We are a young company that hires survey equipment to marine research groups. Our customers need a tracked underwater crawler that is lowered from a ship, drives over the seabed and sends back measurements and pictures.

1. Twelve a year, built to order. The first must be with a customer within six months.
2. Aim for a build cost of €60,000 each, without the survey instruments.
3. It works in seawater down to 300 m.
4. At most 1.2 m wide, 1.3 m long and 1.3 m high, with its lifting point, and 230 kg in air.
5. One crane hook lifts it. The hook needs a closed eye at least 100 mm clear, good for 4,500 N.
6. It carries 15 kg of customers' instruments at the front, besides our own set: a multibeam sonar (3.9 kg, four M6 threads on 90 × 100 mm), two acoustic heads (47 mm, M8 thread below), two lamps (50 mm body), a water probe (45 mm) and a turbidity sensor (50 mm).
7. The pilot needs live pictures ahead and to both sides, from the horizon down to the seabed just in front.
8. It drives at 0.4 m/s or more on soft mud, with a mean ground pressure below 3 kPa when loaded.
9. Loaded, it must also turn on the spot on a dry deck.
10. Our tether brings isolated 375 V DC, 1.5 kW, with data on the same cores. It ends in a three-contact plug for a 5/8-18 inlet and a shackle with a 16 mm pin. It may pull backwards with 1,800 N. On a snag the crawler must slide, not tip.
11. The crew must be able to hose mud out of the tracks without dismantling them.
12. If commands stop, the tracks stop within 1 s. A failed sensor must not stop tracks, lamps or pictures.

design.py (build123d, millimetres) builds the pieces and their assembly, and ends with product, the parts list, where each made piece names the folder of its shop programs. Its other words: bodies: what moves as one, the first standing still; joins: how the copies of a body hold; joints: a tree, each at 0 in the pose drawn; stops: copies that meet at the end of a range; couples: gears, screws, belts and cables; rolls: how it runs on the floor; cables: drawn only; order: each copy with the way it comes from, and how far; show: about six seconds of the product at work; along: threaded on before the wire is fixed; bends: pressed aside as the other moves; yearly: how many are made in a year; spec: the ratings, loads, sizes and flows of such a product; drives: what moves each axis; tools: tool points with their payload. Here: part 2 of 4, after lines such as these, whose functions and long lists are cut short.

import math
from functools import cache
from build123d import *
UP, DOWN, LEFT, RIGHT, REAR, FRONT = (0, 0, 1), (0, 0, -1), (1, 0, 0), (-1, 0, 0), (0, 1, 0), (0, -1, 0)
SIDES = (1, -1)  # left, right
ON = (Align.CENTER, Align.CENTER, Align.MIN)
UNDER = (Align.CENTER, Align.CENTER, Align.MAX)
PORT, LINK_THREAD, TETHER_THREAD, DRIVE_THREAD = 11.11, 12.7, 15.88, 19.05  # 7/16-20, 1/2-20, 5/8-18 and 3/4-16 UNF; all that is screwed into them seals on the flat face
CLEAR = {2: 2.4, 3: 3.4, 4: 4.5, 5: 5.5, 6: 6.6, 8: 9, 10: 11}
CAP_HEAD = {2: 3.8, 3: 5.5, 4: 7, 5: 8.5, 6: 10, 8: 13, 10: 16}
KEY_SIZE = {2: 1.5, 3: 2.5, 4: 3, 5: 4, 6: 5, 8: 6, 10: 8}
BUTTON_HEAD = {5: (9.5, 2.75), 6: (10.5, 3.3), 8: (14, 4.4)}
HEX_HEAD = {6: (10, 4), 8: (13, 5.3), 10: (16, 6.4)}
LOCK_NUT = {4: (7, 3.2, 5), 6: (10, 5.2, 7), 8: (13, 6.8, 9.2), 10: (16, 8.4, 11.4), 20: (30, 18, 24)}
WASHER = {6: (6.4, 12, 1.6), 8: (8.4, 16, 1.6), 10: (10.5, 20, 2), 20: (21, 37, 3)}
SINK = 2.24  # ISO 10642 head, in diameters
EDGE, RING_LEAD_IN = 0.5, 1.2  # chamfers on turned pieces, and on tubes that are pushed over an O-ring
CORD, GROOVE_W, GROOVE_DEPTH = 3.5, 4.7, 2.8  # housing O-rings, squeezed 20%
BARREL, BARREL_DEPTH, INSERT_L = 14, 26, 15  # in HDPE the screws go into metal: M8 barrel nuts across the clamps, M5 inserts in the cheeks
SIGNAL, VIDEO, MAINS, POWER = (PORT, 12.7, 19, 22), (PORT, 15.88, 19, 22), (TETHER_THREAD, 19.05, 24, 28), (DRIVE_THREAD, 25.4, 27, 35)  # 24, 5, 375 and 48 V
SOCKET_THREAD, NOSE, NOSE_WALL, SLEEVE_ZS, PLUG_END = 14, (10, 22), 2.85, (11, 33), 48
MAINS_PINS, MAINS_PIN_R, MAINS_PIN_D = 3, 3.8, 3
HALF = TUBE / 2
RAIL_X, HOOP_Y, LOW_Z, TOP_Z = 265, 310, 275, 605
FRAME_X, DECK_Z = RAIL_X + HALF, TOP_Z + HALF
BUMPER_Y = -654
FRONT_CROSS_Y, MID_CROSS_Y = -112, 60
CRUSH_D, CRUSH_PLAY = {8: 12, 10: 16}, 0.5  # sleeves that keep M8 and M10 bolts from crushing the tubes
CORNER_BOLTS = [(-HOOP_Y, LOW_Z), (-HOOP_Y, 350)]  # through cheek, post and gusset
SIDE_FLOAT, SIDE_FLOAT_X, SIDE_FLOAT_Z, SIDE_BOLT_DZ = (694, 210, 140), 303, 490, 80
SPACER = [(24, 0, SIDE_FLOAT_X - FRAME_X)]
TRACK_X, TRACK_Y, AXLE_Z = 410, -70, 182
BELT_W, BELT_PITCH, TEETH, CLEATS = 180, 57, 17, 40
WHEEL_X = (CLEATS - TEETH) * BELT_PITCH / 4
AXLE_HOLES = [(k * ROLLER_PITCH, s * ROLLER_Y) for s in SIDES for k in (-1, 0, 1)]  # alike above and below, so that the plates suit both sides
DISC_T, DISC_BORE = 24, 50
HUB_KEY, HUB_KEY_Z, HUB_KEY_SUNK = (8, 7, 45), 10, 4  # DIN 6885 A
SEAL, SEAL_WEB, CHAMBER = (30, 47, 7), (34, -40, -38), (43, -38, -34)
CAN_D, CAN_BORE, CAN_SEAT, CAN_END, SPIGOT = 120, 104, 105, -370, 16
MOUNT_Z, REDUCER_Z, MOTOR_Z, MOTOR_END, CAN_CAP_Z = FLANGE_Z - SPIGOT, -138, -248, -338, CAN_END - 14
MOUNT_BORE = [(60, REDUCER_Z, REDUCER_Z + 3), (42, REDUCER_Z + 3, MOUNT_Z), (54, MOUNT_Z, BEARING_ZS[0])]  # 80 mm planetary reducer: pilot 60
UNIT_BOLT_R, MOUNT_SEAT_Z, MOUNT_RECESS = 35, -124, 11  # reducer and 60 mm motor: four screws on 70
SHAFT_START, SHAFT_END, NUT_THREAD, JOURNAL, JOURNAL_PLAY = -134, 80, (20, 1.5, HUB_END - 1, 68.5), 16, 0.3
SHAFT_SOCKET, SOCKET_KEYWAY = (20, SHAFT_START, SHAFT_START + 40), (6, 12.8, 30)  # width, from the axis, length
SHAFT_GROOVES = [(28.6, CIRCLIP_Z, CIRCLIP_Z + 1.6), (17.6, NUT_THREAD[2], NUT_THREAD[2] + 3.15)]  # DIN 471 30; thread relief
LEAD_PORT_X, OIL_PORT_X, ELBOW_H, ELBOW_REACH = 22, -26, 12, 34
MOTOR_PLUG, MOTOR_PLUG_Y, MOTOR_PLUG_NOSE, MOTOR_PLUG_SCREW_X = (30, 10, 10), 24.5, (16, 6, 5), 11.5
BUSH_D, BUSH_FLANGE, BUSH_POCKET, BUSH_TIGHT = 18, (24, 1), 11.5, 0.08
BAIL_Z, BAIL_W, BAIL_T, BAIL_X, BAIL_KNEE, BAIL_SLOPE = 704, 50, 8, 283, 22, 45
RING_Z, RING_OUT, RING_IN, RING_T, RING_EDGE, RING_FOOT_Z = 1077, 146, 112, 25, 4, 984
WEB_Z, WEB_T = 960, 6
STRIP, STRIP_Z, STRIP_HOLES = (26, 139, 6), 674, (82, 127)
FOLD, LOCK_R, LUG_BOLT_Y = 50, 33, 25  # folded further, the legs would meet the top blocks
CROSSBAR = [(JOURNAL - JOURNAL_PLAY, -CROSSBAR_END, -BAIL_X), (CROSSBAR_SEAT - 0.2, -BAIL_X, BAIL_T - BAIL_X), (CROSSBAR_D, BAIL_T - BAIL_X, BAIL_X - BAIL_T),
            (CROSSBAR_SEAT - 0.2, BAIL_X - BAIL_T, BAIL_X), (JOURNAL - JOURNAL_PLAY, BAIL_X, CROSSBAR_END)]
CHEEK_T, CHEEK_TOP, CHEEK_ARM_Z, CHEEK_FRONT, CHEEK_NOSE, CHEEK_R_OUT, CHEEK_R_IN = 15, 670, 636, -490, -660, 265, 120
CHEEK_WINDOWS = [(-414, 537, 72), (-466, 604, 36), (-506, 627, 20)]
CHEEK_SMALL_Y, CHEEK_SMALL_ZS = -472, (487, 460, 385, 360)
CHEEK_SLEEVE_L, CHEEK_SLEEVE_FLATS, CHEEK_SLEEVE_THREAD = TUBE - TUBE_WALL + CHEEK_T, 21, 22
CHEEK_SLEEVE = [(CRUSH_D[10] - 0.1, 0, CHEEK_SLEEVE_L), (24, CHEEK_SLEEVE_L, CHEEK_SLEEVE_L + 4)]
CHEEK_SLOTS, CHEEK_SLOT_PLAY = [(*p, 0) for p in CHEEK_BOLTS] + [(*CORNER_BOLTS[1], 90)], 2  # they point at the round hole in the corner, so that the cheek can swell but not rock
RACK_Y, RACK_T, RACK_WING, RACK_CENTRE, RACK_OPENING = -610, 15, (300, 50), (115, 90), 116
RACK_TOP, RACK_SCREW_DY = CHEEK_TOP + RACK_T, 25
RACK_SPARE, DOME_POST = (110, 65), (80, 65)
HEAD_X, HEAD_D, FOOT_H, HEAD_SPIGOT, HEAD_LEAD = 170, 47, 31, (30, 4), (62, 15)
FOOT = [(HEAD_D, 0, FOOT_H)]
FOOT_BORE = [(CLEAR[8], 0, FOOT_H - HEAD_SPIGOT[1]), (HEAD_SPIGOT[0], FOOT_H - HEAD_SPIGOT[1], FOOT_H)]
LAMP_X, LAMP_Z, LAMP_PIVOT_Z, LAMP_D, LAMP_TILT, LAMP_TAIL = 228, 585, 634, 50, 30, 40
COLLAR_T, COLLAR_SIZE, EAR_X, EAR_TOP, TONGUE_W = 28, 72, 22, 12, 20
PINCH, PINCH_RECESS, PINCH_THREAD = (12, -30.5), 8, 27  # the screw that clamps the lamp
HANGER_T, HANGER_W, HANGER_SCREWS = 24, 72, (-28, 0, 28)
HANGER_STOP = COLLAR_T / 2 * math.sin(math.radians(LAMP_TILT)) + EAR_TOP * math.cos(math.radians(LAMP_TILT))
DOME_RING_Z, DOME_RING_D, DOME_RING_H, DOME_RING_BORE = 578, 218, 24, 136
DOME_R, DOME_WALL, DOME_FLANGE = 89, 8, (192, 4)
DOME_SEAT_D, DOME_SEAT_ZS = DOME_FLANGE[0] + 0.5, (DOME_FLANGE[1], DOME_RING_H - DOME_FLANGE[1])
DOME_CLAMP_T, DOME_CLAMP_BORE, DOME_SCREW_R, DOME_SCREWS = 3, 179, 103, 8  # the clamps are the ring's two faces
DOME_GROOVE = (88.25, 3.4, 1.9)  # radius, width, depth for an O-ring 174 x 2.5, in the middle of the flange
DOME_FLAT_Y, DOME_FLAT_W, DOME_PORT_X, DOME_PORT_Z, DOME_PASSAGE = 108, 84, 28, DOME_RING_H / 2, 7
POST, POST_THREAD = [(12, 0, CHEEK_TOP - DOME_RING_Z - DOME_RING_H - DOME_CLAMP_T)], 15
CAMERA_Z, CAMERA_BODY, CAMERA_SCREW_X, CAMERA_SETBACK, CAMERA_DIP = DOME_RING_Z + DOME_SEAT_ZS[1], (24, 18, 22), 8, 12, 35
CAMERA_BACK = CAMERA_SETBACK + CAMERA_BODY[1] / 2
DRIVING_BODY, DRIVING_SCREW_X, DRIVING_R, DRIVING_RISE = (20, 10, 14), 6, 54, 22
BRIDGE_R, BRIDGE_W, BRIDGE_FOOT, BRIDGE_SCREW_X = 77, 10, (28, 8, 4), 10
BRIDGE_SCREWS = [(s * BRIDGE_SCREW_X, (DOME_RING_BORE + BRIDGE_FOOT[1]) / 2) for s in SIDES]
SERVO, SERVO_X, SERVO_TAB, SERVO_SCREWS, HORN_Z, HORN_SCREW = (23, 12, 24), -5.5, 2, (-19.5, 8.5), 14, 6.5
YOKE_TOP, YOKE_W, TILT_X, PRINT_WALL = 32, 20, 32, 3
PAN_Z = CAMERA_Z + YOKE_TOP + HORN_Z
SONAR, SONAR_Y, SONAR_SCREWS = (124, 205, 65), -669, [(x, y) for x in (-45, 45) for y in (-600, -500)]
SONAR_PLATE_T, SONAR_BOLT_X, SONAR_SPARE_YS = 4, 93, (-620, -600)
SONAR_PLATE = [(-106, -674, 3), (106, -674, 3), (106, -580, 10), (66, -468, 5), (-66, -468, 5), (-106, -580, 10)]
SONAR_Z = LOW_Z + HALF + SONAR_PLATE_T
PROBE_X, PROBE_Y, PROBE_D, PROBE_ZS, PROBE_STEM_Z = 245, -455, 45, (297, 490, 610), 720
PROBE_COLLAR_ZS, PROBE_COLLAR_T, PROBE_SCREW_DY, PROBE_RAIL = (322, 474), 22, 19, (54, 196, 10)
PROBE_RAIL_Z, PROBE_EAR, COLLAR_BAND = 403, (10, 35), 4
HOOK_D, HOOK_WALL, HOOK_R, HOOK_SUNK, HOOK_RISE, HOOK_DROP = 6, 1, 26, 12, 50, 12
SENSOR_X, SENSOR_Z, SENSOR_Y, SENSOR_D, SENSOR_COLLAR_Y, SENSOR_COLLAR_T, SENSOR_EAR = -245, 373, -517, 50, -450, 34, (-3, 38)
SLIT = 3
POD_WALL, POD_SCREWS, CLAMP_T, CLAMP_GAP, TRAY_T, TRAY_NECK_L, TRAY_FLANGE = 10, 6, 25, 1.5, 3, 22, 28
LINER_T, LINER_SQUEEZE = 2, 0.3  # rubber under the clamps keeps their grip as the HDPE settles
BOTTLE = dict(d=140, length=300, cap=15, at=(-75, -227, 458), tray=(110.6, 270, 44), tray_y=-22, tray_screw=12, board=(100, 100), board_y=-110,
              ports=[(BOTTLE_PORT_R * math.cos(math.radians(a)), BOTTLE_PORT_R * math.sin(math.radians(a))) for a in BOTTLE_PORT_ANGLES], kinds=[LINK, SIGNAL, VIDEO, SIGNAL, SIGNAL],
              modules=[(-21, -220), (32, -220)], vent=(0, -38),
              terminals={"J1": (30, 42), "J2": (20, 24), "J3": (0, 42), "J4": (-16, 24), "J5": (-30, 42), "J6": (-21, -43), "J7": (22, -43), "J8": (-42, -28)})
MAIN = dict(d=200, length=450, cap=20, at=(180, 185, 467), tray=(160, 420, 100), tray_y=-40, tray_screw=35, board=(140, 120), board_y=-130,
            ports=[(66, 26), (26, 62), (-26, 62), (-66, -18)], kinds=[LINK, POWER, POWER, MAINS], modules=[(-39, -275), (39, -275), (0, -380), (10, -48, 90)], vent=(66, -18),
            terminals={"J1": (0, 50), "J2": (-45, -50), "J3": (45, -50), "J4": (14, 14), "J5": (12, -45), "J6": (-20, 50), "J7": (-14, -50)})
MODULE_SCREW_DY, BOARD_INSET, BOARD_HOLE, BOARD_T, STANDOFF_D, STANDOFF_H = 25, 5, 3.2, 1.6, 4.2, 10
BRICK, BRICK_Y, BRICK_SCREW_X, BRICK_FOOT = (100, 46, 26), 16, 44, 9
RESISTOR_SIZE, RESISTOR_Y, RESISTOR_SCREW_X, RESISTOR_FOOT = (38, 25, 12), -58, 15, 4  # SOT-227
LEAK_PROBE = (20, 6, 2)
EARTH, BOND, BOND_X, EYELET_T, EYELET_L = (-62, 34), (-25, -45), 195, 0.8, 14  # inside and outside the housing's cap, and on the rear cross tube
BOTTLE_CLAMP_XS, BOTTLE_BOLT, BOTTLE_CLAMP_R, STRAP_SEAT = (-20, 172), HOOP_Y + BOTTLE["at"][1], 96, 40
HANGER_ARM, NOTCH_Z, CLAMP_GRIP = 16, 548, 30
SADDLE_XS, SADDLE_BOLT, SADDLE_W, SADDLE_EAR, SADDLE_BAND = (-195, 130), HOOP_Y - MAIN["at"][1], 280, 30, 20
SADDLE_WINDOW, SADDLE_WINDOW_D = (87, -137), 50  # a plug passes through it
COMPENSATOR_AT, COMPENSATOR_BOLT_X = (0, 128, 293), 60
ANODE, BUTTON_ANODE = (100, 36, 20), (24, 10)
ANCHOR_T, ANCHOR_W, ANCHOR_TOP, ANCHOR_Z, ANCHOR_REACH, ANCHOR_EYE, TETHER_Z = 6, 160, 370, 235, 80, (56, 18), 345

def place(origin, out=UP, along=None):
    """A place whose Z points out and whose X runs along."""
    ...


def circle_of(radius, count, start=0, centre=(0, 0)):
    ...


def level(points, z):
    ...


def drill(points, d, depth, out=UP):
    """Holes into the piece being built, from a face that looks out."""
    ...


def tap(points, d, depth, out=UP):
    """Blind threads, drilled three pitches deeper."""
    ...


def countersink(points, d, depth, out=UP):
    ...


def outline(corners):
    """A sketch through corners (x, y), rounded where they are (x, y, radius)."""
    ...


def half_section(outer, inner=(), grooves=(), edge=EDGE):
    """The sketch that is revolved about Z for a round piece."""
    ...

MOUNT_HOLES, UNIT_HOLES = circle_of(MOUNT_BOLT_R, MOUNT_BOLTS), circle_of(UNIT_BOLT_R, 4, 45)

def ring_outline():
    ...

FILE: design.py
def make_lifting_ring():
    with BuildPart() as part:
        extrude(ring_outline(), RING_T, dir=UP)
        fillet([e for e in part.edges().filter_by(Plane.XY) if e.center().Y > RING_FOOT_Z - RING_Z + 0.1], RING_EDGE)
    return part.part


def make_bail_web():
    """Fills the apex under the ring's foot."""
    apex = BAIL_Z + BAIL_KNEE + BAIL_X - BAIL_T / math.sin(math.radians(BAIL_SLOPE))
    low, high = apex - WEB_Z, apex - RING_FOOT_Z
    with BuildPart() as part:
        extrude(outline([(-low, WEB_Z), (low, WEB_Z), (high, RING_FOOT_Z), (-high, RING_FOOT_Z)]), WEB_T, dir=UP)
    return part.part


def make_crossbar():
    with BuildPart() as part:
        revolve(half_section(CROSSBAR), Axis.Z)
    return part.part


def make_bail_strip():
    with BuildPart() as part:
        with BuildSketch():
            RectangleRounded(*STRIP[:2], 2, align=(Align.CENTER, Align.MIN))
        extrude(amount=STRIP[2])
        drill([(0, y, STRIP[2]) for y in STRIP_HOLES], CLEAR[6], STRIP[2])
    return part.part


def make_bail_lug():
    """The lock screw runs in the curved slot, whose ends stop the bail."""
    foot, wide, slot = TOP_Z - HALF - BAIL_Z, 42, CLEAR[8]
    past = math.degrees((slot - 8) / 2 / LOCK_R)
    with BuildPart() as part:
        with BuildSketch():
            add(outline([(-wide, foot, 6), (wide, foot, 6), (wide, -18, 20), (20, BAIL_KNEE, 10), (-20, BAIL_KNEE, 10), (-wide, -18, 20)]))
            SlotArc(CenterArc((0, 0), LOCK_R, 270 - FOLD + past, 2 * (FOLD - past), mode=Mode.PRIVATE), slot, mode=Mode.SUBTRACT)
        extrude(amount=BAIL_T)
        drill([(0, 0, BAIL_T)], BUSH_D, BAIL_T)
        drill([(s * LUG_BOLT_Y, TOP_Z - BAIL_Z, BAIL_T) for s in SIDES], CLEAR[10], BAIL_T)
    return part.part


# ---- Instrument rack ----

RACK_END_SCREWS = [(s * (FRAME_X + CHEEK_T / 2), t * RACK_SCREW_DY) for s in SIDES for t in SIDES]
RACK_LAMP_SCREWS = [(s * LAMP_X + dx, 0) for s in SIDES for dx in HANGER_SCREWS]
DOME_POSTS = [(s * DOME_POST[0], DOME_POST[1]) for s in SIDES]
DOME_HOLES = circle_of(DOME_SCREW_R, DOME_SCREWS, 180 / DOME_SCREWS)
INSERT_YS = [RACK_Y + t * RACK_SCREW_DY for t in SIDES]


def make_cheek():
    foot, back = LOW_Z - HALF, HALF - HOOP_Y
    with BuildPart() as part:
        extrude(outline([(CHEEK_FRONT, foot, 3), (back, foot, 3), (back, CHEEK_TOP, CHEEK_R_OUT), (CHEEK_NOSE, CHEEK_TOP), (CHEEK_NOSE, CHEEK_ARM_Z, 3),
                         (CHEEK_FRONT, CHEEK_ARM_Z, CHEEK_R_IN)]), CHEEK_T, dir=UP)
        for y, z, d in CHEEK_WINDOWS:
            drill([(y, z, CHEEK_T)], d, CHEEK_T)
        drill([(-HOOP_Y, SIDE_FLOAT_Z - SIDE_BOLT_DZ, CHEEK_T)], SPACER[0][0] + 1, CHEEK_T)
        drill(level(CORNER_BOLTS[:1], CHEEK_T), CRUSH_D[10], CHEEK_T)
        with BuildSketch():
            with Locations(*[Location((y, z), angle) for y, z, angle in CHEEK_SLOTS]):
                SlotCenterToCenter(CHEEK_SLOT_PLAY, CRUSH_D[10])
        extrude(amount=CHEEK_T, mode=Mode.SUBTRACT)
        drill([(CHEEK_SMALL_Y, z, CHEEK_T) for z in CHEEK_SMALL_ZS], CLEAR[5], CHEEK_T)
        tap([(y, CHEEK_TOP, CHEEK_T / 2) for y in INSERT_YS], 8, INSERT_L + 2, REAR)
    return part.part


def make_cheek_sleeve():
    d, start, end = CHEEK_SLEEVE[1]
    with BuildPart() as part:
        revolve(half_section(CHEEK_SLEEVE), Axis.Z)
        tap([(0, 0, 0)], 8, CHEEK_SLEEVE_THREAD, DOWN)
        with Locations(*[(0, s * (CHEEK_SLEEVE_FLATS + d) / 2, start) for s in SIDES]):
            Box(d, d, end - start, align=ON, mode=Mode.SUBTRACT)
    return part.part


def make_sensor_plate():
    (wing_x, wing_y), (mid_x, mid_y) = RACK_WING, RACK_CENTRE
    quarter = [(wing_x, wing_y, 3), (mid_x + 8, wing_y, 28), (mid_x + 8, mid_y, 10)]
    half = [(x, -y, r) for x, y, r in quarter[::-1]] + quarter
    spare = [(s * RACK_SPARE[0], t * RACK_SPARE[1]) for s in SIDES for t in SIDES] + [(x, -y) for x, y in DOME_POSTS]
    with BuildPart() as part:
        extrude(outline(half + [(-x, -y, r) for x, y, r in half]), RACK_T, dir=UP)
        drill([(0, 0, RACK_T)], RACK_OPENING, RACK_T)
        chamfer(part.faces().sort_by(Axis.Z)[-1].edges(), 1)
        countersink(level(RACK_END_SCREWS + RACK_LAMP_SCREWS + DOME_POSTS, RACK_T), 5, RACK_T)
        drill(level(spare, RACK_T), CLEAR[6], RACK_T)
        drill([(s * HEAD_X, 0, RACK_T) for s in SIDES], CLEAR[8], RACK_T)
    return part.part


def make_head_foot():
    with BuildPart() as part:
        revolve(half_section(FOOT, FOOT_BORE), Axis.Z)
    return part.part


def make_lamp_hanger():
    """Its origin is the pivot. The collar's ears meet its shoulders at the ends of the tilt."""
    top, x = CHEEK_TOP - LAMP_PIVOT_Z, TONGUE_W / 2
    half = [(x, -11, 4), (x, HANGER_STOP, 3.2), (HANGER_W / 2, HANGER_STOP, 2), (HANGER_W / 2, top)]
    with BuildPart() as part:
        extrude(outline(half + [(-x, *rest) for x, *rest in half[::-1]]), HANGER_T, dir=UP)
        drill([(x, 0, HANGER_T / 2)], CLEAR[6], TONGUE_W, LEFT)
        tap([(dx, top, HANGER_T / 2) for dx in HANGER_SCREWS], 5, 12, REAR)
    return part.part


def make_lamp_collar():
    """A bolt draws its ears onto the hanger's tongue, and a screw across the slit its ring onto the lamp."""
    pivot, r, x = LAMP_PIVOT_Z - LAMP_Z, COLLAR_SIZE / 2, TONGUE_W / 2
    half = [(r, -r, 16), (r, r - 12, 10), (EAR_X, r, 8), (EAR_X, pivot + EAR_TOP)]
    fork = [(x, LAMP_D / 2 + 5, 4.2), (x, pivot + EAR_TOP - 4), (x + 4, pivot + EAR_TOP)]
    with BuildPart() as part:
        extrude(outline(half + [(-x, *rest) for x, *rest in half[::-1]]), COLLAR_T, dir=UP)
        drill([(0, 0, COLLAR_T)], LAMP_D, COLLAR_T)
        extrude(outline(fork + [(-x, *rest) for x, *rest in fork[::-1]]), COLLAR_T, dir=UP, mode=Mode.SUBTRACT)
        Box(SLIT, r, COLLAR_T, align=(Align.CENTER, Align.MAX, Align.MIN), mode=Mode.SUBTRACT)
        drill([(EAR_X, pivot, COLLAR_T / 2)], CLEAR[6], 2 * EAR_X, LEFT)
        with BuildSketch(Plane.YZ.offset(PINCH[0])):
            SlotCenterPoint((-r, COLLAR_T / 2), (PINCH[1], COLLAR_T / 2), PINCH_RECESS)
        extrude(amount=r, mode=Mode.SUBTRACT)
        drill([(*PINCH, COLLAR_T / 2)], CLEAR[4], PINCH[0], LEFT)
        tap([(*PINCH, COLLAR_T / 2)], 4, PINCH_THREAD, LEFT)
    return part.part


def dome_outline():
    """The boss at the rear keeps the ports' threads outside the O-rings' grooves."""
    with BuildSketch() as sketch:
        Circle(DOME_RING_D / 2)
        Rectangle(DOME_FLAT_W, DOME_RING_D, align=(Align.CENTER, Align.MIN))
        fillet([v for v in sketch.vertices() if 1 < v.Y < DOME_FLAT_Y], 8.5)
        split(bisect_by=Plane((0, DOME_FLAT_Y, 0), z_dir=FRONT))
    return sketch.sketch


def make_dome_ring():
    """One port takes the socket, the other the plug for the leak test; the anode stands between them."""
    (low, high), (radius, width, depth) = DOME_SEAT_ZS, DOME_GROOVE
    ports = [(s * DOME_PORT_X, DOME_FLAT_Y, DOME_PORT_Z) for s in SIDES]
    with BuildPart() as part:
        extrude(dome_outline(), DOME_RING_H, dir=UP)
        drill([(0, 0, DOME_RING_H)], DOME_RING_BORE, DOME_RING_H)
        for z, out in ((DOME_RING_H, UP), (0, DOWN)):
            drill([(0, 0, z)], DOME_SEAT_D, DOME_FLANGE[1], out)
            tap(level(DOME_HOLES, z), 3, 8.5, out)
        with BuildSketch(Plane.XY.offset(low), Plane.XY.offset(high - depth)):
            Circle(radius + width / 2)
            Circle(radius - width / 2, mode=Mode.SUBTRACT)
        extrude(amount=depth, mode=Mode.SUBTRACT)
        drill(level(DOME_POSTS, DOME_RING_H), CLEAR[5], DOME_RING_H)
        tap(level(BRIDGE_SCREWS, high), 3, 8)
        tap(ports, PORT, SOCKET_THREAD + 2, REAR)
        drill(ports, DOME_PASSAGE, DOME_FLAT_Y, REAR)
        tap([(0, DOME_FLAT_Y, DOME_PORT_Z)], 4, 8.5, REAR)
    return part.part


def make_dome_clamp():
    """Holds a dome's flange down on its O-ring."""
    with BuildPart() as part:
        extrude(dome_outline(), DOME_CLAMP_T, dir=UP)
        drill([(0, 0, DOME_CLAMP_T)], DOME_CLAMP_BORE, DOME_CLAMP_T)
        drill(level(DOME_POSTS, DOME_CLAMP_T), CLEAR[5], DOME_CLAMP_T)
        countersink(level(DOME_HOLES, DOME_CLAMP_T), 3, DOME_CLAMP_T)
    return part.part


def make_dome_post():
    with BuildPart() as part:
        revolve(half_section(POST), Axis.Z)
        tap([(0, 0, POST[0][2])], 5, POST_THREAD)
        tap([(0, 0, 0)], 5, POST_THREAD, DOWN)
    return part.part


def make_camera_bridge():
    """Stands on the ring's ledge behind the cameras and reaches over them; the pan servo hangs in its nose. Its origin is the sphere's centre."""
    nose, inner, start = PAN_Z + SERVO_TAB - CAMERA_Z, DOME_RING_BORE / 2, SERVO[1] / 2 + 1
    with BuildSketch() as room:
        Circle(inner)
        Rectangle(DOME_R, nose, align=Align.MIN, mode=Mode.INTERSECT)
    with BuildPart() as part:
        with BuildSketch(Plane.YZ):
            Circle(BRIDGE_R)
            with Locations((start, 0)):
                Rectangle(DOME_R, nose + BRIDGE_R - inner, align=Align.MIN, mode=Mode.INTERSECT)
            add(room.sketch, mode=Mode.SUBTRACT)
        extrude(amount=BRIDGE_W / 2, both=True)
        with Locations((0, BRIDGE_SCREWS[0][1])):
            Box(*BRIDGE_FOOT, align=ON)
        with BuildSketch(Plane.XY.offset(nose)):
            with Locations((SERVO_X, 0)):
                RectangleRounded(SERVO[0] + 14, SERVO[1] + 12, 3)
                Rectangle(SERVO[0] + 0.6, SERVO[1] + 0.6, mode=Mode.SUBTRACT)
        extrude(amount=PRINT_WALL)
        drill(level(BRIDGE_SCREWS, BRIDGE_FOOT[2]), CLEAR[3], BRIDGE_FOOT[2])
        drill([(x, 0, nose + PRINT_WALL) for x in SERVO_SCREWS], CLEAR[2], PRINT_WALL)
    return part.part


DRIVING_SEAT = Rot(-DRIVING_RISE, 0, 0) * Pos(0, -DRIVING_R, 0)
DRIVING_SCREWS = [DRIVING_SEAT * place((s * DRIVING_SCREW_X, PRINT_WALL, 0), REAR) for s in SIDES]


def make_camera_yoke():
    """Hangs from the pan servo's horn and holds the tilt servo and, on its beak, the driving camera; its origin is where the two axes meet."""
    top, under, arm, rise = YOKE_TOP, YOKE_TOP - PRINT_WALL, TILT_X + SERVO_TAB, math.radians(DRIVING_RISE)
    tip = (DRIVING_SEAT * Pos(0, 0, -DRIVING_BODY[2] / 2)).position.Z
    face, back = ([(z * math.tan(rise) - radius / math.cos(rise), z) for z in (tip, end)] for radius, end in ((DRIVING_R, top), (DRIVING_R - PRINT_WALL, under)))
    with BuildPart() as part:
        with BuildSketch(Plane.XZ):
            add(outline([(-YOKE_W / 2, top), (-YOKE_W / 2, under), (arm, under, 2), (arm, -14), (arm + PRINT_WALL, -14), (arm + PRINT_WALL, top, 4)]))
        extrude(amount=YOKE_W / 2, both=True)
        with BuildSketch(Plane.YZ):
            add(outline([(0, top), (*face[1], 2), face[0], back[0], (*back[1], 2), (0, under)]))
        extrude(amount=YOKE_W / 2, both=True)
        with Locations((arm, 0, -SERVO_X)):
            Box(4 * PRINT_WALL, SERVO[1] + 0.6, SERVO[0] + 0.6, mode=Mode.SUBTRACT)
        drill([(arm + PRINT_WALL, 0, -x) for x in SERVO_SCREWS], CLEAR[2], PRINT_WALL, LEFT)
        drill([(0, s * HORN_SCREW, top) for s in SIDES], CLEAR[2], PRINT_WALL)
        with Locations(*DRIVING_SCREWS):
            Cylinder(CLEAR[2] / 2, 3 * PRINT_WALL, mode=Mode.SUBTRACT)
    return part.part


def make_camera_cradle():
    """Holds the camera so far back that its lens lies at the axes."""
    side, back = TILT_X - HORN_Z, CAMERA_BACK + PRINT_WALL
    with BuildPart() as part:
        with BuildSketch():
            add(outline([(side, -10), (side, back, 3), (-CAMERA_BODY[0] / 2, back), (-CAMERA_BODY[0] / 2, CAMERA_BACK), (side - PRINT_WALL, CAMERA_BACK), (side - PRINT_WALL, -10)]))
        extrude(amount=CAMERA_BODY[2] / 2, both=True)
        drill([(side, s * HORN_SCREW, 0) for s in SIDES], CLEAR[2], PRINT_WALL, LEFT)
        drill([(s * CAMERA_SCREW_X, back, 0) for s in SIDES], CLEAR[2], PRINT_WALL, REAR)
    return part.part


def make_sonar_plate():
    holes = [(s * SONAR_BOLT_X, y) for s in SIDES for y in (BUMPER_Y, *SONAR_SPARE_YS)] + SONAR_SCREWS
    with BuildPart() as part:
        extrude(outline(SONAR_PLATE), SONAR_PLATE_T, dir=UP)
        drill(level(holes, SONAR_PLATE_T), CLEAR[6], SONAR_PLATE_T)
    return part.part


PROBE_FOOT = FRAME_X - PROBE_RAIL[2] - PROBE_X


def make_probe_rail():
    """Its top face lies on the cheek."""
    with BuildPart() as part:
        with BuildSketch():
            with Locations((PROBE_Y, PROBE_RAIL_Z)):
                RectangleRounded(*PROBE_RAIL[:2], 5)
        extrude(amount=PROBE_RAIL[2])
        drill([(CHEEK_SMALL_Y, z, PROBE_RAIL[2]) for z in CHEEK_SMALL_ZS], 5, PROBE_RAIL[2])  # M5
        countersink([(PROBE_Y + s * PROBE_SCREW_DY, z, PROBE_RAIL[2]) for z in PROBE_COLLAR_ZS for s in SIDES], 4, PROBE_RAIL[2])
    return part.part


def make_probe_collar():
    """Acetal, like the rail and the turbidity sensor's collar: no anode reaches them, and they hold titanium."""
    (ear, screw), rim = PROBE_EAR, PROBE_D / 2 + COLLAR_BAND
    with BuildPart() as part:
        with BuildSketch() as sketch:
            Circle(rim)
            Rectangle(PROBE_FOOT, 2 * rim, align=(Align.MIN, Align.CENTER))
            Rectangle(2 * ear, screw + 6, align=(Align.CENTER, Align.MIN))
            fillet([v for v in sketch.vertices() if abs(abs(v.X) - ear) < 0.01 and v.Y < screw], 4.5)
            Circle(PROBE_D / 2, mode=Mode.SUBTRACT)
            Rectangle(SLIT, screw + 6, align=(Align.CENTER, Align.MIN), mode=Mode.SUBTRACT)
        extrude(amount=PROBE_COLLAR_T)
        drill([(-ear, screw, PROBE_COLLAR_T / 2)], CLEAR[4], ear, RIGHT)
        drill([(ear, screw, PROBE_COLLAR_T / 2)], 4, ear, LEFT)  # M4
        tap([(PROBE_FOOT, s * PROBE_SCREW_DY, PROBE_COLLAR_T / 2) for s in SIDES], 4, 11, LEFT)
    return part.part


SENSOR_FOOT, SENSOR_SLIT_X = -FRAME_X - SENSOR_X, -12


def make_sensor_collar():
    ear, screw = SENSOR_EAR
    with BuildPart() as part:
        with BuildSketch() as sketch:
            Circle(SENSOR_D / 2 + COLLAR_BAND)
            add(outline([(SENSOR_FOOT, -22), (ear, -22), (ear, screw + 8, 2), (SENSOR_FOOT, screw + 8)]))
            fillet([v for v in sketch.vertices() if abs(math.hypot(v.X, v.Y) - SENSOR_D / 2 - COLLAR_BAND) < 0.01 and v.X < 0], 6.5)
            Circle(SENSOR_D / 2, mode=Mode.SUBTRACT)
            with Locations((SENSOR_SLIT_X, 0)):
                Rectangle(SLIT, screw + 8, align=(Align.CENTER, Align.MIN), mode=Mode.SUBTRACT)
        extrude(amount=SENSOR_COLLAR_T)
        drill([(ear, screw, SENSOR_COLLAR_T / 2)], CLEAR[5], ear - SENSOR_SLIT_X, LEFT)
        drill([(SENSOR_FOOT, screw, SENSOR_COLLAR_T / 2)], 5, SENSOR_SLIT_X - SENSOR_FOOT, RIGHT)  # M5
        tap([(SENSOR_FOOT, z - SENSOR_Z, SENSOR_COLLAR_Y - CHEEK_SMALL_Y) for z in CHEEK_SMALL_ZS[2:]], 5, 12, RIGHT)
    return part.part


def make_intake_tube():
    """The probe draws its water through this hook, which keeps falling silt out."""
    with BuildPart() as part:
        with BuildLine(Plane.YZ):
            Line((0, -HOOK_SUNK), (0, HOOK_RISE))
            ThreePointArc((0, HOOK_RISE), (HOOK_R, HOOK_RISE + HOOK_R), (2 * HOOK_R, HOOK_RISE))
            Line((2 * HOOK_R, HOOK_RISE), (2 * HOOK_R, HOOK_RISE - HOOK_DROP))
        with BuildSketch(Plane.XY.offset(-HOOK_SUNK)):
            Circle(HOOK_D / 2)
            Circle(HOOK_D / 2 - HOOK_WALL, mode=Mode.SUBTRACT)
        sweep()
    return part.part


# ---- Pressure housings ----

def pod_seat(pod):
    return pod["d"] - 2 * POD_WALL + 2


def pod_screws(pod, count=POD_SCREWS, start=0):
    return circle_of((pod["d"] + pod_seat(pod)) / 4, count, start)


def liner_seat(pod):
    return pod["d"] + 2 * (LINER_T - LINER_SQUEEZE)


def pod_tube_steps(pod):
    d, length, seat = pod["d"], pod["length"], pod_seat(pod)
    return [(d, 0, length)], [(seat, 0, 20), (d - 2 * POD_WALL, 20, length - 20), (seat, length - 20, length)]


def pod_cap_steps(pod):
    seat = pod_seat(pod)
    return [(pod["d"], -pod["cap"], 0), (seat - 0.08, 0, SPIGOT)], [(seat - 20, 0, SPIGOT)], [(seat - 2 * GROOVE_DEPTH, 8 - GROOVE_W / 2, 8 + GROOVE_W / 2)]


def tray_screws(pod):
    return [(s * pod["tray_screw"], pod["tray_y"] + TRAY_FLANGE - 8) for s in SIDES]


def board_holes(pod):
    return [(s * (pod["board"][0] / 2 - BOARD_INSET), t * (pod["board"][1] / 2 - BOARD_INSET)) for s in SIDES for t in SIDES]


def module_screws(pod):
    """A module stands at (x, y), or at (x, y, angle) if it is turned."""
    return [screw for x, y, *turn in pod["modules"] for screw in circle_of(MODULE_SCREW_DY, 2, 90 + sum(turn), (x, y))]


BRICK_SCREWS = [(s * BRICK_SCREW_X, BRICK_Y) for s in SIDES]
RESISTOR_SCREWS = [(s * RESISTOR_SCREW_X, RESISTOR_Y) for s in SIDES]


def pod_tube(pod):
    with BuildPart() as part:
        revolve(half_section(*pod_tube_steps(pod), edge=RING_LEAD_IN), Axis.Z)
        tap(level(pod_screws(pod), 0), 4, 12, DOWN)
        tap(level(pod_screws(pod), pod["length"]), 4, 12)
    return part.part


def pod_cap(pod, ports=False, inside=(), outside=()):
    """Two of its own screws, run into the threads in its flange, jack it out of the tube. The anode stands in the middle of a port cap."""
    with BuildPart() as part:
        revolve(half_section(*pod_cap_steps(pod)), Axis.Z)
        drill(level(pod_screws(pod), 0), CLEAR[4], pod["cap"])
        drill(level(pod_screws(pod, 2, 90), 0), 4, pod["cap"])  # M4
        if ports:
            for at, (stem, *_) in zip(pod["ports"], pod["kinds"]):
                drill([(*at, 0)], stem, pod["cap"])
            drill([(*pod["vent"], 0)], PORT, pod["cap"])
            tap(level([*tray_screws(pod), *inside], 0), 4, 8.5)
            tap(level([(0, 0), *outside], -pod["cap"]), 4, 8.5, DOWN)
    return part.part


def tray(pod):
    """Lies along -Y from its flange on the port cap; its edges slide in the tube."""
    width, length, neck = pod["tray"]
    half = [(width / 2, -length, 5), (width / 2, -TRAY_NECK_L, 5), (neck / 2, -TRAY_NECK_L, 3), (neck / 2, -15)]
    with BuildPart() as part:
        extrude(outline(half + [(-x, *rest) for x, *rest in half[::-1]]), TRAY_T, dir=UP)
        with BuildSketch(Plane.YZ):
            add(outline([(-15, 0), (0, 0, 2 * TRAY_T + 1), (0, TRAY_FLANGE), (-TRAY_T, TRAY_FLANGE), (-TRAY_T, TRAY_T, TRAY_T + 1), (-15, TRAY_T)]))
        extrude(amount=neck / 2, both=True)
        drill([(x, 0, y - pod["tray_y"]) for x, y in tray_screws(pod)], CLEAR[4], TRAY_T, REAR)
        drill([(x, y + pod["board_y"], TRAY_T) for x, y in board_holes(pod)], STANDOFF_D, TRAY_T)
        drill(level(module_screws(pod), TRAY_T), CLEAR[4], TRAY_T)
    return part.part


def bare_board(pod):
    with BuildPart() as part:
        Box(*pod["board"], BOARD_T, align=ON)
        drill(level(board_holes(pod), BOARD_T), BOARD_HOLE, BOARD_T)
    return part.part

def make_bottle_tube():
    return pod_tube(BOTTLE)


def make_bottle_cap():
    return pod_cap(BOTTLE)


def make_bottle_port_cap():
    return pod_cap(BOTTLE, True)


def make_bottle_tray():
    return tray(BOTTLE)


def make_instrument_board():
    return bare_board(BOTTLE)


def make_housing_tube():
    return pod_tube(MAIN)


def make_housing_cap():
    return pod_cap(MAIN)


def make_housing_port_cap():
    return pod_cap(MAIN, True, BRICK_SCREWS + RESISTOR_SCREWS + [EARTH], [BOND])


def make_housing_tray():
    return tray(MAIN)


def make_power_board():
    return bare_board(MAIN)


HANGER_H, HANGER_INSIDE = TOP_Z - BOTTLE["at"][2], BOTTLE_BOLT - HALF - HANGER_ARM
SADDLE_H = MAIN["at"][2] - LOW_Z - HALF
HANGER_BARRELS = [(s * BOTTLE_BOLT, BARREL_DEPTH) for s in SIDES]
SADDLE_BARRELS = [(s * SADDLE_BOLT, y) for y in (-BARREL_DEPTH, BARREL_DEPTH - SADDLE_H) for s in SIDES]


def make_bottle_hanger():
    """Its arms are screwed between two tubes; the instruments' cables lie in the notch."""
    x, top = HANGER_INSIDE + HANGER_ARM, HANGER_H + HALF - 2
    half = [(BOTTLE_CLAMP_R, 0), (BOTTLE_CLAMP_R, 55, 20), (x, HANGER_H - 35, 20), (x, top, 3), (HANGER_INSIDE, top, 3), (HANGER_INSIDE, NOTCH_Z - BOTTLE["at"][2], 7)]
    with BuildPart() as part:
        extrude(outline(half + [(-x, *rest) for x, *rest in half[::-1]]), CLAMP_T, dir=UP)
        drill([(0, 0, CLAMP_T)], liner_seat(BOTTLE), CLAMP_T)
        drill([(x, HANGER_H, CLAMP_T / 2)], CLEAR[8], 2 * x, LEFT)
        drill([(s * BOTTLE_BOLT, 0, CLAMP_T / 2) for s in SIDES], CLEAR[8], BARREL_DEPTH, FRONT)
        drill(level(HANGER_BARRELS, CLAMP_T), BARREL, CLAMP_T)
    return part.part


def make_bottle_strap():
    x = BOTTLE_BOLT - 16
    half = [(BOTTLE_CLAMP_R, -CLAMP_GAP), (BOTTLE_CLAMP_R, -STRAP_SEAT, 3), (x, -STRAP_SEAT, 6.5), (x, 6 - BOTTLE_CLAMP_R, 42)]
    with BuildPart() as part:
        extrude(outline(half + [(-x, *rest) for x, *rest in half[::-1]]), CLAMP_T, dir=UP)
        drill([(0, 0, CLAMP_T)], liner_seat(BOTTLE), CLAMP_T)
        drill([(s * BOTTLE_BOLT, -STRAP_SEAT, CLAMP_T / 2) for s in SIDES], CLEAR[8], STRAP_SEAT, FRONT)
    return part.part


def make_housing_saddle():
    with BuildPart() as part:
        extrude(outline([(-SADDLE_W / 2, -SADDLE_H), (SADDLE_W / 2, -SADDLE_H), (SADDLE_W / 2, 0), (-SADDLE_W / 2, 0)]), CLAMP_T, dir=UP)
        drill([(0, 0, CLAMP_T)], liner_seat(MAIN), CLAMP_T)
        for y, out in ((0, REAR), (-SADDLE_H, FRONT)):
            drill([(s * SADDLE_BOLT, y, CLAMP_T / 2) for s in SIDES], CLEAR[8], BARREL_DEPTH, out)
        drill(level(SADDLE_BARRELS, CLAMP_T), BARREL, CLAMP_T)
        drill([(s * SADDLE_WINDOW[0], SADDLE_WINDOW[1], CLAMP_T) for s in SIDES], SADDLE_WINDOW_D, CLAMP_T)
    return part.part


def make_housing_strap():
    outer = MAIN["d"] / 2 + SADDLE_BAND
    half = [(SADDLE_W / 2, CLAMP_GAP), (SADDLE_W / 2, SADDLE_EAR, 3), (outer - 12, SADDLE_EAR, 6.5), (outer - 12, outer - 4, 78)]
    with BuildPart() as part:
        extrude(outline(half + [(-x, *rest) for x, *rest in half[::-1]]), CLAMP_T, dir=UP)
        drill([(0, 0, CLAMP_T)], liner_seat(MAIN), CLAMP_T)
        drill([(s * SADDLE_BOLT, SADDLE_EAR, CLAMP_T / 2) for s in SIDES], CLEAR[8], SADDLE_EAR, REAR)
    return part.part


# ---- Standard parts ----

def hexagon(flats, height, z=0, mode=Mode.ADD):
    with BuildSketch(Plane.XY.offset(z)) as sketch:
        RegularPolygon(flats / 2, 6, major_radius=False)
    extrude(sketch.sketch, height, mode=mode)


@cache
def cap_screw(d, length):
    with BuildPart() as part:
        Cylinder(CAP_HEAD[d] / 2, d, align=ON)
        Cylinder(d / 2, length, align=UNDER)
        hexagon(KEY_SIZE[d], d / 2, d / 2, Mode.SUBTRACT)
    return part.part


@cache
def sunk_screw(d, length):
    with BuildPart() as part:
        Cone(d / 2, SINK * d / 2, (SINK - 1) * d / 2, align=UNDER)
        Cylinder(d / 2, length, align=UNDER)
        hexagon(0.6 * d, 0.44 * d, -0.44 * d, Mode.SUBTRACT)
    return part.part


@cache
def button_screw(d, length):
    head, height = BUTTON_HEAD[d]
    with BuildPart() as part:
        with BuildSketch(Plane.XZ):
            with BuildLine():
                Polyline((0.4 * d, height), (0, height), (0, -length), (d / 2, -length), (d / 2, 0), (head / 2, 0), (head / 2, 0.15 * height))
                RadiusArc((0.4 * d, height), (head / 2, 0.15 * height), 0.6 * head)
            make_face()
        revolve(axis=Axis.Z)
        hexagon(0.6 * d, height / 2, height / 2, Mode.SUBTRACT)
    return part.part


@cache
def hex_bolt(d, length):
    with BuildPart() as part:
        Cylinder(d / 2, length, align=UNDER)
        hexagon(*HEX_HEAD[d])
    return part.part


def flange_bolt(length):
    with BuildPart() as part:
        Cylinder(4, length, align=UNDER)
        Cylinder(9, 1.5, align=ON)
        hexagon(HEX_HEAD[8][0], 8.1)
    return part.part


@cache
def nut(d, flats, height, collar=0):
    with BuildPart() as part:
        Cylinder(0.45 * flats, max(collar, height), align=ON)
        hexagon(flats, height)
        Hole(d / 2)
    return part.part


def lock_nut(d):
    return nut(d, *LOCK_NUT[d])


@cache
def ring(bore, d, height):
    with BuildPart() as part:
        Cylinder(d / 2, height, align=ON)
        Hole(bore / 2)
    return part.part


def washer(d):
    return ring(*WASHER[d])


@cache
def o_ring(bore, cord):
    with BuildPart() as part:
        Torus((bore + cord) / 2, cord / 2)
    return part.part


def rod(d, length):
    with BuildPart() as part:
        Cylinder(d / 2, length, align=UNDER)
    return part.part


def round_unit(outer, inner=(), edge=EDGE):
    with BuildPart() as part:
        revolve(half_section(outer, inner, edge=edge), Axis.Z)
    return part.part


def flanged_bush(bore, d, length, flange, thickness):
    return round_unit([(d + BUSH_TIGHT, -length, 0), (flange, 0, thickness)], [(bore, -length, thickness)], 0.3)


def make_lip_seal():
    bore, d, width = SEAL[0], SEAL[1] + 0.2, SEAL[2]  # its rubber shell is pressed into the housing
    with BuildPart() as part:
        with BuildSketch(Plane.XZ):
            Polygon((d / 2, 0), (d / 2, width), (d / 2 - 2, width), (d / 2 - 2, 2), (bore / 2 + 3, 2), (bore / 2 + 3, width - 1), (bore / 2 + 1, width - 1), (bore / 2 - 0.2, 4.5),
                    (bore / 2 + 1, 2.5), (bore / 2 + 1, 1.5), (bore / 2 + 0.2, 0.3), (bore / 2 + 1, 0), align=None)
        revolve(axis=Axis.Z)
    return part.part


def make_circlip():
    with BuildPart() as part:
        add(ring(SHAFT_GROOVES[0][0], 36, 1.5))
        Box(40, 3, 4, align=(Align.MIN, Align.CENTER, Align.CENTER), mode=Mode.SUBTRACT)
    return part.part


def make_barrel_nut():
    with BuildPart() as part:
        revolve(half_section([(BARREL - 0.1, 0, CLAMP_T)]), Axis.Z)
        drill([(0, BARREL / 2, CLAMP_T / 2)], 8, BARREL, REAR)
    return part.part


def make_hub_key():
    with BuildPart() as part:
        with BuildSketch(Plane.YZ):
            SlotOverall(HUB_KEY[2], HUB_KEY[0], rotation=90)
        extrude(amount=HUB_KEY[1])
    return part.part


# ---- Bought units, modelled from outside ----

def make_reducer_case():
    with BuildPart() as part:
        revolve(half_section([(80, MOTOR_Z, REDUCER_Z), (MOUNT_BORE[0][0], REDUCER_Z, REDUCER_Z + 2.8)],
                             [(50, MOTOR_Z, MOTOR_Z + 4), (30.2, MOTOR_Z + 4, -222), (58.2, -222, -152), (25.2, -152, REDUCER_Z + 2.8)]), Axis.Z)
        drill(level(UNIT_HOLES, REDUCER_Z), 6, 14)
        drill(level(UNIT_HOLES, MOTOR_Z), 5, 12, DOWN)
    return part.part


def make_reducer_output():
    width, _, length = SOCKET_KEYWAY
    with BuildPart() as part:
        revolve(half_section([(58, -209.8, -152.2), (25, -152.2, SHAFT_START - 1), (SHAFT_SOCKET[0] - 0.02, SHAFT_START - 1, SHAFT_START + 35)]), Axis.Z)
        with Locations((10, 0, SHAFT_START + 2)):
            Box(5, width, length - 4, align=ON)
    return part.part


def make_reducer_input():
    with BuildPart() as part:
        revolve(half_section([(30, MOTOR_Z + 5, -221.8), (40, -221.8, -210)], [(14, MOTOR_Z + 5, MOTOR_Z + 32)]), Axis.Z)
        with Locations((7, 0, MOTOR_Z + 5)):
            Box(4.6, 5, 25, align=ON, mode=Mode.SUBTRACT)
    return part.part


ENCODER_SCREWS = [(s * 15, 0) for s in SIDES]
MOTOR_PLUG_SCREWS = [(s * MOTOR_PLUG_SCREW_X, MOTOR_PLUG_Y) for s in SIDES]


def motor_plug_nose(play=0):
    """Its cut corner is the key."""
    x, y = (size / 2 + play for size in MOTOR_PLUG_NOSE[:2])
    return outline([(a, MOTOR_PLUG_Y + b) for a, b in ((-x, -y), (x, -y), (x, 0), (x - y, y), (-x, y))])


def make_motor_stator():
    with BuildPart() as part:
        with BuildSketch(Plane.XY.offset(MOTOR_END)):
            RectangleRounded(60, 60, 3)
        extrude(amount=MOTOR_Z - MOTOR_END)
        drill(level(circle_of(UNIT_BOLT_R + 6, 4, 45), MOTOR_END), 23, MOTOR_Z - MOTOR_END - 8, DOWN)
        with Locations((0, 0, MOTOR_Z)):
            Cylinder(25, 3, align=ON)
        drill(level(UNIT_HOLES, MOTOR_Z), CLEAR[5], 8)
        drill([(0, 0, MOTOR_Z + 3)], 14.1, MOTOR_Z + 3 - MOTOR_END)
        drill([(0, 0, MOTOR_Z - 12)], 33, MOTOR_Z - MOTOR_END - 24)
        drill(level(ENCODER_SCREWS + MOTOR_PLUG_SCREWS, MOTOR_END), 3, 8, DOWN)
        with BuildSketch(Plane.XY.offset(MOTOR_END)):
            add(motor_plug_nose(0.1))
        extrude(amount=MOTOR_PLUG_NOSE[2] + 0.5, mode=Mode.SUBTRACT)
    return part.part


def make_motor_plug():
    with BuildPart() as part:
        with Locations((0, MOTOR_PLUG_Y)):
            Box(*MOTOR_PLUG, align=UNDER)
        extrude(motor_plug_nose(), MOTOR_PLUG_NOSE[2], dir=UP)
        drill(level(MOTOR_PLUG_SCREWS, 0), CLEAR[3], MOTOR_PLUG[2])
    return part.part


def make_motor_rotor():
    with BuildPart() as part:
        revolve(half_section([(14, MOTOR_END - 4, MOTOR_END + 12.5), (32, MOTOR_END + 12.5, MOTOR_Z - 12.5), (14, MOTOR_Z - 12.5, MOTOR_Z + 30)]), Axis.Z)
        with Locations((7, 0, MOTOR_Z + 7)):
            Box(4, 5, 20, align=ON)
    return part.part


def make_encoder():
    with BuildPart() as part:
        revolve(half_section([(38, -11, 0)], [(18, -7.5, 0)]), Axis.Z)
        drill(level(ENCODER_SCREWS, 0), CLEAR[3], 11)
    return part.part


@cache
def socket(kind):
    """The tether's are inlets: they have the pins, and are dead when the plug is off."""
    stem, nose, flats, _ = kind
    with BuildPart() as part:
        revolve(half_section([(stem, -SOCKET_THREAD, 0), (flats - 1, 0, NOSE[0]), (nose, *NOSE)], [(nose - 2 * NOSE_WALL, NOSE[0] + 2, NOSE[1])]), Axis.Z)
        hexagon(flats, NOSE[0] - 3, 2)
        if kind == MAINS:
            with Locations(*level(circle_of(MAINS_PIN_R, MAINS_PINS), NOSE[0] + 2)):
                Cylinder(MAINS_PIN_D / 2, 8, align=ON)
    return part.part


def make_vent_plug():
    with BuildPart() as part:
        revolve(half_section([(PORT, -SOCKET_THREAD, 0), (18, 0, 5)]), Axis.Z)
        hexagon(4.8, 4, 1, Mode.SUBTRACT)
    return part.part


def make_earth_lug():
    with BuildPart() as part:
        Cylinder(4, EYELET_T, align=ON)
        Box(4, EYELET_L, EYELET_T, align=(Align.CENTER, Align.MIN, Align.MIN))
        with Locations((0, EYELET_L, 0)):
            Box(4, 8, 4, align=(Align.CENTER, Align.MAX, Align.MIN))
        Hole(4.3 / 2)
    return part.part


@cache
def plug(kind):
    """The tether's have their live contacts deep in narrow holes."""
    _, nose, _, sleeve = kind
    with BuildPart() as part:
        revolve(half_section([(sleeve, *SLEEVE_ZS), (sleeve - 7, SLEEVE_ZS[1], PLUG_END - 8), (sleeve - 10, PLUG_END - 8, PLUG_END)], [(nose, SLEEVE_ZS[0], NOSE[1])]), Axis.Z)
        with Locations((0, 0, NOSE[1])):
            Cylinder(nose / 2 - NOSE_WALL - 0.1, 9, align=UNDER)
        if kind == MAINS:
            drill(level(circle_of(MAINS_PIN_R, MAINS_PINS), NOSE[1] - 9), MAINS_PIN_D + 0.1, 12, DOWN)
    return part.part


def elbow(stem, body, nipple):
    with BuildPart() as part:
        revolve(half_section([(stem, -SOCKET_THREAD, 0), (body, 0, 2 * ELBOW_H)]), Axis.Z)
        with Locations(place((0, 0, ELBOW_H), LEFT)):
            Cylinder(nipple / 2, ELBOW_REACH, align=ON)
    return part.part


COMPENSATOR_FOOT, COMPENSATOR_NIPPLE = COMPENSATOR_AT[1] - MID_CROSS_Y - HALF, 52
HOSE_X = TRACK_X + CAN_CAP_Z - ELBOW_H


def make_compensator():
    drop = LOW_Z - COMPENSATOR_AT[2]
    with BuildPart() as part:
        revolve(half_section([(80, -110, -95), (72, -95, 95), (80, 95, 110)], edge=2).rotate(Axis.Y, 90), Axis.X)
        with Locations(*[(s * COMPENSATOR_BOLT_X, -COMPENSATOR_FOOT, drop) for s in SIDES]):
            Box(30, 30, 30, align=(Align.CENTER, Align.MIN, Align.CENTER))
        with Locations(*[place((s * HOSE_X, 0, 0), REAR) for s in SIDES]):
            Cylinder(6, COMPENSATOR_NIPPLE, align=ON)
        drill([(s * COMPENSATOR_BOLT_X, -COMPENSATOR_FOOT, drop) for s in SIDES], 8, 18, FRONT)
    return part.part


def make_anode():
    with BuildPart() as part:
        Box(*ANODE, align=ON)
        chamfer(part.faces().sort_by(Axis.Z)[-1].edges(), 4)
        Hole(CLEAR[8] / 2)
    return part.part


def make_acoustic_head():
    with BuildPart() as part:
        revolve(half_section([(HEAD_SPIGOT[0] - 0.1, 0.3 - HEAD_SPIGOT[1], 0), (HEAD_D, 0, 25), (HEAD_D + 4, 25, 48), (HEAD_D, 48, 60)], edge=1.5), Axis.Z)
        with Locations((0, 0, 60)):
            Cylinder(HEAD_D / 2, 11, align=ON)
        fillet(part.edges().sort_by(Axis.Z)[-1], 5)
        with Locations(place((0, 0, HEAD_LEAD[1]), REAR)):
            Cylinder(9.5, HEAD_LEAD[0], align=ON)
        drill([(0, 0, -HEAD_SPIGOT[1])], 8, 17, DOWN)
    return part.part


def make_lamp():
    """Along Z from the middle of its collar, the window with its dished bezel and six-sided reflector toward -Z."""
    with BuildPart() as part:
        revolve(half_section([(60, -50, -38), (56, -38, -34), (60, -34, -30), (LAMP_D, -30, LAMP_TAIL - 6), (30, LAMP_TAIL - 6, LAMP_TAIL + 10), (12.7, LAMP_TAIL + 10, LAMP_TAIL + 22)],
                             [(38, -50, -46), (0, -46, LAMP_TAIL + 12), (7, LAMP_TAIL + 12, LAMP_TAIL + 22)], edge=0.8), Axis.Z)
        with Locations((0, 0, -50)):
            Cone(26, 19, 3, align=ON, mode=Mode.SUBTRACT)
        for z, radius in ((-46, 17), (-40, 4)):
            with BuildSketch(Plane.XY.offset(z)):
                RegularPolygon(radius, 6)
        loft(ruled=True, mode=Mode.SUBTRACT)
    return part.part


def dome(cut):
    """Its flange stands on the plane that lies cut above the sphere's centre."""
    with BuildPart() as part:
        Sphere(DOME_R)
        split(bisect_by=Plane.XY.offset(cut))
        with Locations((0, 0, cut)):
            Cylinder(DOME_FLANGE[0] / 2, DOME_FLANGE[1], align=ON)
        Sphere(DOME_R - DOME_WALL, mode=Mode.SUBTRACT)
    return part.part


def make_servo_case():
    with BuildPart() as part:
        with Locations((SERVO_X, 0, 6)):
            Box(*SERVO, align=UNDER)
        with Locations((SERVO_X, 0, 0)):
            Box(SERVO[0] + 10, SERVO[1], SERVO_TAB, align=UNDER)
        Cylinder(5.5, 10.5, align=ON)
        drill([(0, 0, 10.5)], 4.9, 8)
        drill([(x, 0, 0) for x in SERVO_SCREWS], 2, SERVO_TAB)
    return part.part


HORN_HOLES = [(0, s * HORN_SCREW) for s in SIDES]


def make_servo_output():
    with BuildPart() as part:
        revolve(half_section([(4.8, 2.6, HORN_Z - 3), (18, HORN_Z - 3, HORN_Z)], edge=0.2), Axis.Z)
        drill(level(HORN_HOLES, HORN_Z), 2, 3)
    return part.part


def camera(body, screw_x, lens_d, lens_l):
    """From the middle of its back, looking toward -Y."""
    with BuildPart() as part:
        Box(*body, align=(Align.CENTER, Align.MAX, Align.CENTER))
        with Locations(place((0, -body[1], 0), FRONT)):
            Cylinder(lens_d / 2, lens_l, align=ON)
        drill([(s * screw_x, 0, 0) for s in SIDES], 2, 5, REAR)
    return part.part


def make_camera():
    return camera(CAMERA_BODY, CAMERA_SCREW_X, 14, 15)


def make_driving_camera():
    return camera(DRIVING_BODY, DRIVING_SCREW_X, 10, 8)


SONAR_LEAD, SONAR_LEAD_WAY = (0, SONAR_Y + 192, SONAR_Z + 136), (0, 0.68, 0.73)


def make_sonar():
    """From the middle of its lower front edge: a box with a seam and a sunken window strip, and a hump with sloping shoulders and a bowed front."""
    width, length, height = SONAR
    with BuildPart(mode=Mode.PRIVATE) as hump:
        extrude(outline([(-50, 170), (-50, 42), (-28, 20), (0, 12, 100), (28, 20), (50, 42), (50, 170)]), height + 40, dir=UP)
        with BuildSketch(Plane.XZ):
            Polygon((-51, 0), (51, 0), (51, height + 17), (31, height + 35), (24, height + 40), (-24, height + 40), (-31, height + 35), (-51, height + 17), align=None)
        extrude(amount=-length, mode=Mode.INTERSECT)
        split(bisect_by=Plane((0, 16, height + 33), z_dir=(0, 1, -1)))
        for s in SIDES:
            split(bisect_by=Plane((s * 28, 20, height + 30), z_dir=(-s, 1, -1.4)))
    with BuildPart() as part:
        Box(width, length, height, align=(Align.CENTER, Align.MIN, Align.MIN))
        chamfer(part.edges().filter_by(Axis.Y).group_by(Axis.Z)[-1], 3)
        add(hump.part)
        with Locations((17, 0, 7)):
            Box(78, 12, 13, align=ON, mode=Mode.SUBTRACT)
        with Locations((0, 0, 19)):
            Box(width, 2, 1, align=ON, mode=Mode.SUBTRACT)
        with Locations(place((-22, 6, 11), FRONT)):
            Cylinder(6, 9, align=ON)
        with Locations(place(Vector(SONAR_LEAD) - Vector(0, SONAR_Y, SONAR_Z), SONAR_LEAD_WAY)):
            Cone(11, 6, 60, align=UNDER)
        drill([(x, y - SONAR_Y, 0) for x, y in SONAR_SCREWS], 6, 12, DOWN)
    return part.part


PROBE_LEAD = (46, 568)


def make_probe_head():
    with BuildPart() as part:
        revolve(half_section([(30, PROBE_ZS[1] - 12, PROBE_ZS[1]), (PROBE_D, *PROBE_ZS[1:])], [(10, PROBE_ZS[2] - 10, PROBE_ZS[2])], edge=1.5), Axis.Z)
        with Locations(place((0, 0, PROBE_LEAD[1]), REAR)):
            Cylinder(6, PROBE_LEAD[0], align=ON)
    return part.part


def make_probe_cell():
    with BuildPart() as part:
        revolve(half_section([(10, PROBE_ZS[2] - 10, PROBE_ZS[2]), (18, PROBE_ZS[2], PROBE_STEM_Z)], [(HOOK_D, PROBE_STEM_Z - HOOK_SUNK, PROBE_STEM_Z)]), Axis.Z)
        with Locations((11, 7, PROBE_ZS[2])):
            Cylinder(6, 62, align=ON)
    return part.part


def make_turbidity_sensor():
    """Along Z from its face."""
    with BuildPart() as part:
        revolve(half_section([(56, 0, 12), (52, 12, 17), (56, 17, 27), (SENSOR_D, 27, 94), (12, 94, 112)], [(20, 0, 3)], [(SENSOR_D - 2, z, z + 2) for z in (72, 84)], 1), Axis.Z)
        drill(level(circle_of(27, 4), 0), 6, 12, DOWN)
    return part.part


def module(size):
    """An enclosed electronic unit with two M4 threads in its base."""
    with BuildPart() as part:
        Box(*size, align=ON)
        chamfer(part.edges().filter_by(Axis.Z), 2)
        drill([(0, s * MODULE_SCREW_DY, 0) for s in SIDES], 4, 8, DOWN)
    return part.part


def make_converter():
    with BuildPart() as part:
        Box(*BRICK, align=ON)
        chamfer(part.edges().filter_by(Axis.Z), 2)
        with Locations(*[(s * BRICK[0] / 2, 0, BRICK_FOOT) for s in SIDES]):
            Box(26, BRICK[1], BRICK[2], align=ON, mode=Mode.SUBTRACT)
        drill([(x, 0, BRICK_FOOT) for x, _ in BRICK_SCREWS], CLEAR[4], BRICK_FOOT)
    return part.part


def make_braking_resistor():
    length, width, height = RESISTOR_SIZE
    with BuildPart() as part:
        Box(length, width, RESISTOR_FOOT, align=ON)
        Box(2 * RESISTOR_SCREW_X - 9, width, height, align=ON)
        drill([(x, 0, RESISTOR_FOOT) for x, _ in RESISTOR_SCREWS], CLEAR[4], RESISTOR_FOOT)
    return part.part


def make_leak_probe():
    with BuildPart() as part:
        Box(*LEAK_PROBE, align=ON)
    return part.part


DRIVER, SUPPLY, MODEM, COMPUTER, SWITCH = (70, 100, 30), (110, 70, 28), (36, 80, 22), (58, 88, 24), (40, 88, 22)


# ---- Places ----

def track(s):
    return place((s * TRACK_X, TRACK_Y, AXLE_Z), (s, 0, 0))


def drive(s):
    return track(s) * Pos(WHEEL_X, 0)


def idler(s):
    return track(s) * Pos(-WHEEL_X, 0)


def axles(s):
    """Three road rollers, and one under the upper run."""
    return [(x, y) for x, y in AXLE_HOLES if s * y < 0 or x == 0]


def flat(points, z, over=False):
    """Places on a level; a screw's head, a nut or a washer stands above it, or under it when turned over."""
    return [Pos(x, y, z) * Rot(180 * over, 0, 0) for x, y in points]


def sideways(x, points, inward=False):
    """Places (y, z) at x on the left and at -x on the right."""
    return [place((s * x, y, z), (-s if inward else s, 0, 0)) for s in SIDES for y, z in points]


def within(frames, places):
    return [frame * p for frame in frames for p in places]


def point(frame, *local, digits=2):
    return tuple(round(v, digits) for v in (frame * Pos(*local)).position)


TRACKS, DRIVES, IDLERS = ([at(s) for s in SIDES] for at in (track, drive, idler))
WHEELS = DRIVES + [p * Rot(0, 0, 180 / TEETH) for p in IDLERS]
BOTH_WAYS = [Rot(0, 0, 0), Rot(180, 0, 0)]
ROLLERS = [at for s in SIDES for at in within([track(s)], flat(axles(s), 0))]
DRUMS = within(WHEELS, [p * Pos(0, 0, DISC_T / 2) for p in BOTH_WAYS])
MAIN_AT, BOTTLE_AT = place(MAIN["at"], RIGHT, FRONT), place(BOTTLE["at"], LEFT, REAR)
MAIN_ENDS, BOTTLE_ENDS = ([at, at * Pos(0, 0, pod["length"]) * Rot(180, 0, 0)] for at, pod in ((MAIN_AT, MAIN), (BOTTLE_AT, BOTTLE)))
MAIN_TRAY, BOTTLE_TRAY = (at * place((0, pod["tray_y"], 0), REAR, LEFT) for at, pod in ((MAIN_AT, MAIN), (BOTTLE_AT, BOTTLE)))
MAIN_BOARD, BOTTLE_BOARD = (at * Pos(0, pod["board_y"], STANDOFF_H) for at, pod in ((MAIN_TRAY, MAIN), (BOTTLE_TRAY, BOTTLE)))
MAIN_PORTS, BOTTLE_PORTS = (within([at], flat(pod["ports"], -pod["cap"], True)) for at, pod in ((MAIN_AT, MAIN), (BOTTLE_AT, BOTTLE)))
PODS = ((MAIN, MAIN_AT, MAIN_TRAY, MAIN_BOARD), (BOTTLE, BOTTLE_AT, BOTTLE_TRAY, BOTTLE_BOARD))
RACK, DOME = Pos(0, RACK_Y, CHEEK_TOP), Pos(0, RACK_Y, DOME_RING_Z)
SPHERE = DOME * Pos(0, 0, DOME_SEAT_ZS[1])
DOME_FACES = [DOME * Pos(0, 0, DOME_RING_H), DOME * Rot(0, 180, 0)]
DOME_VENT, DOME_PORT = (DOME * place((s * DOME_PORT_X, DOME_FLAT_Y, DOME_PORT_Z), REAR) for s in SIDES)
VENTS = [at * p for pod, at, _, _ in PODS for p in flat([pod["vent"]], -pod["cap"], True)] + [DOME_VENT]
TETHER_PORT = place((0, HOOP_Y + HALF + ANCHOR_T, TETHER_Z), REAR)
BUTTONS = [at * p for pod, at, _, _ in PODS for p in flat([(0, 0)], -pod["cap"], True)] + [DOME * place((0, DOME_FLAT_Y, DOME_PORT_Z), REAR)]
LEAK_PROBES = [at * Pos(0, 5 - pod_seat(pod) / 2, SPIGOT) for pod, at, _, _ in PODS]
EARTH_LUGS = [MAIN_AT * Pos(EARTH) * Rot(0, 0, 180), MAIN_AT * flat([BOND], -MAIN["cap"], True)[0], Pos(BOND_X, HOOP_Y, LOW_Z + HALF) * Rot(0, 0, 180)]
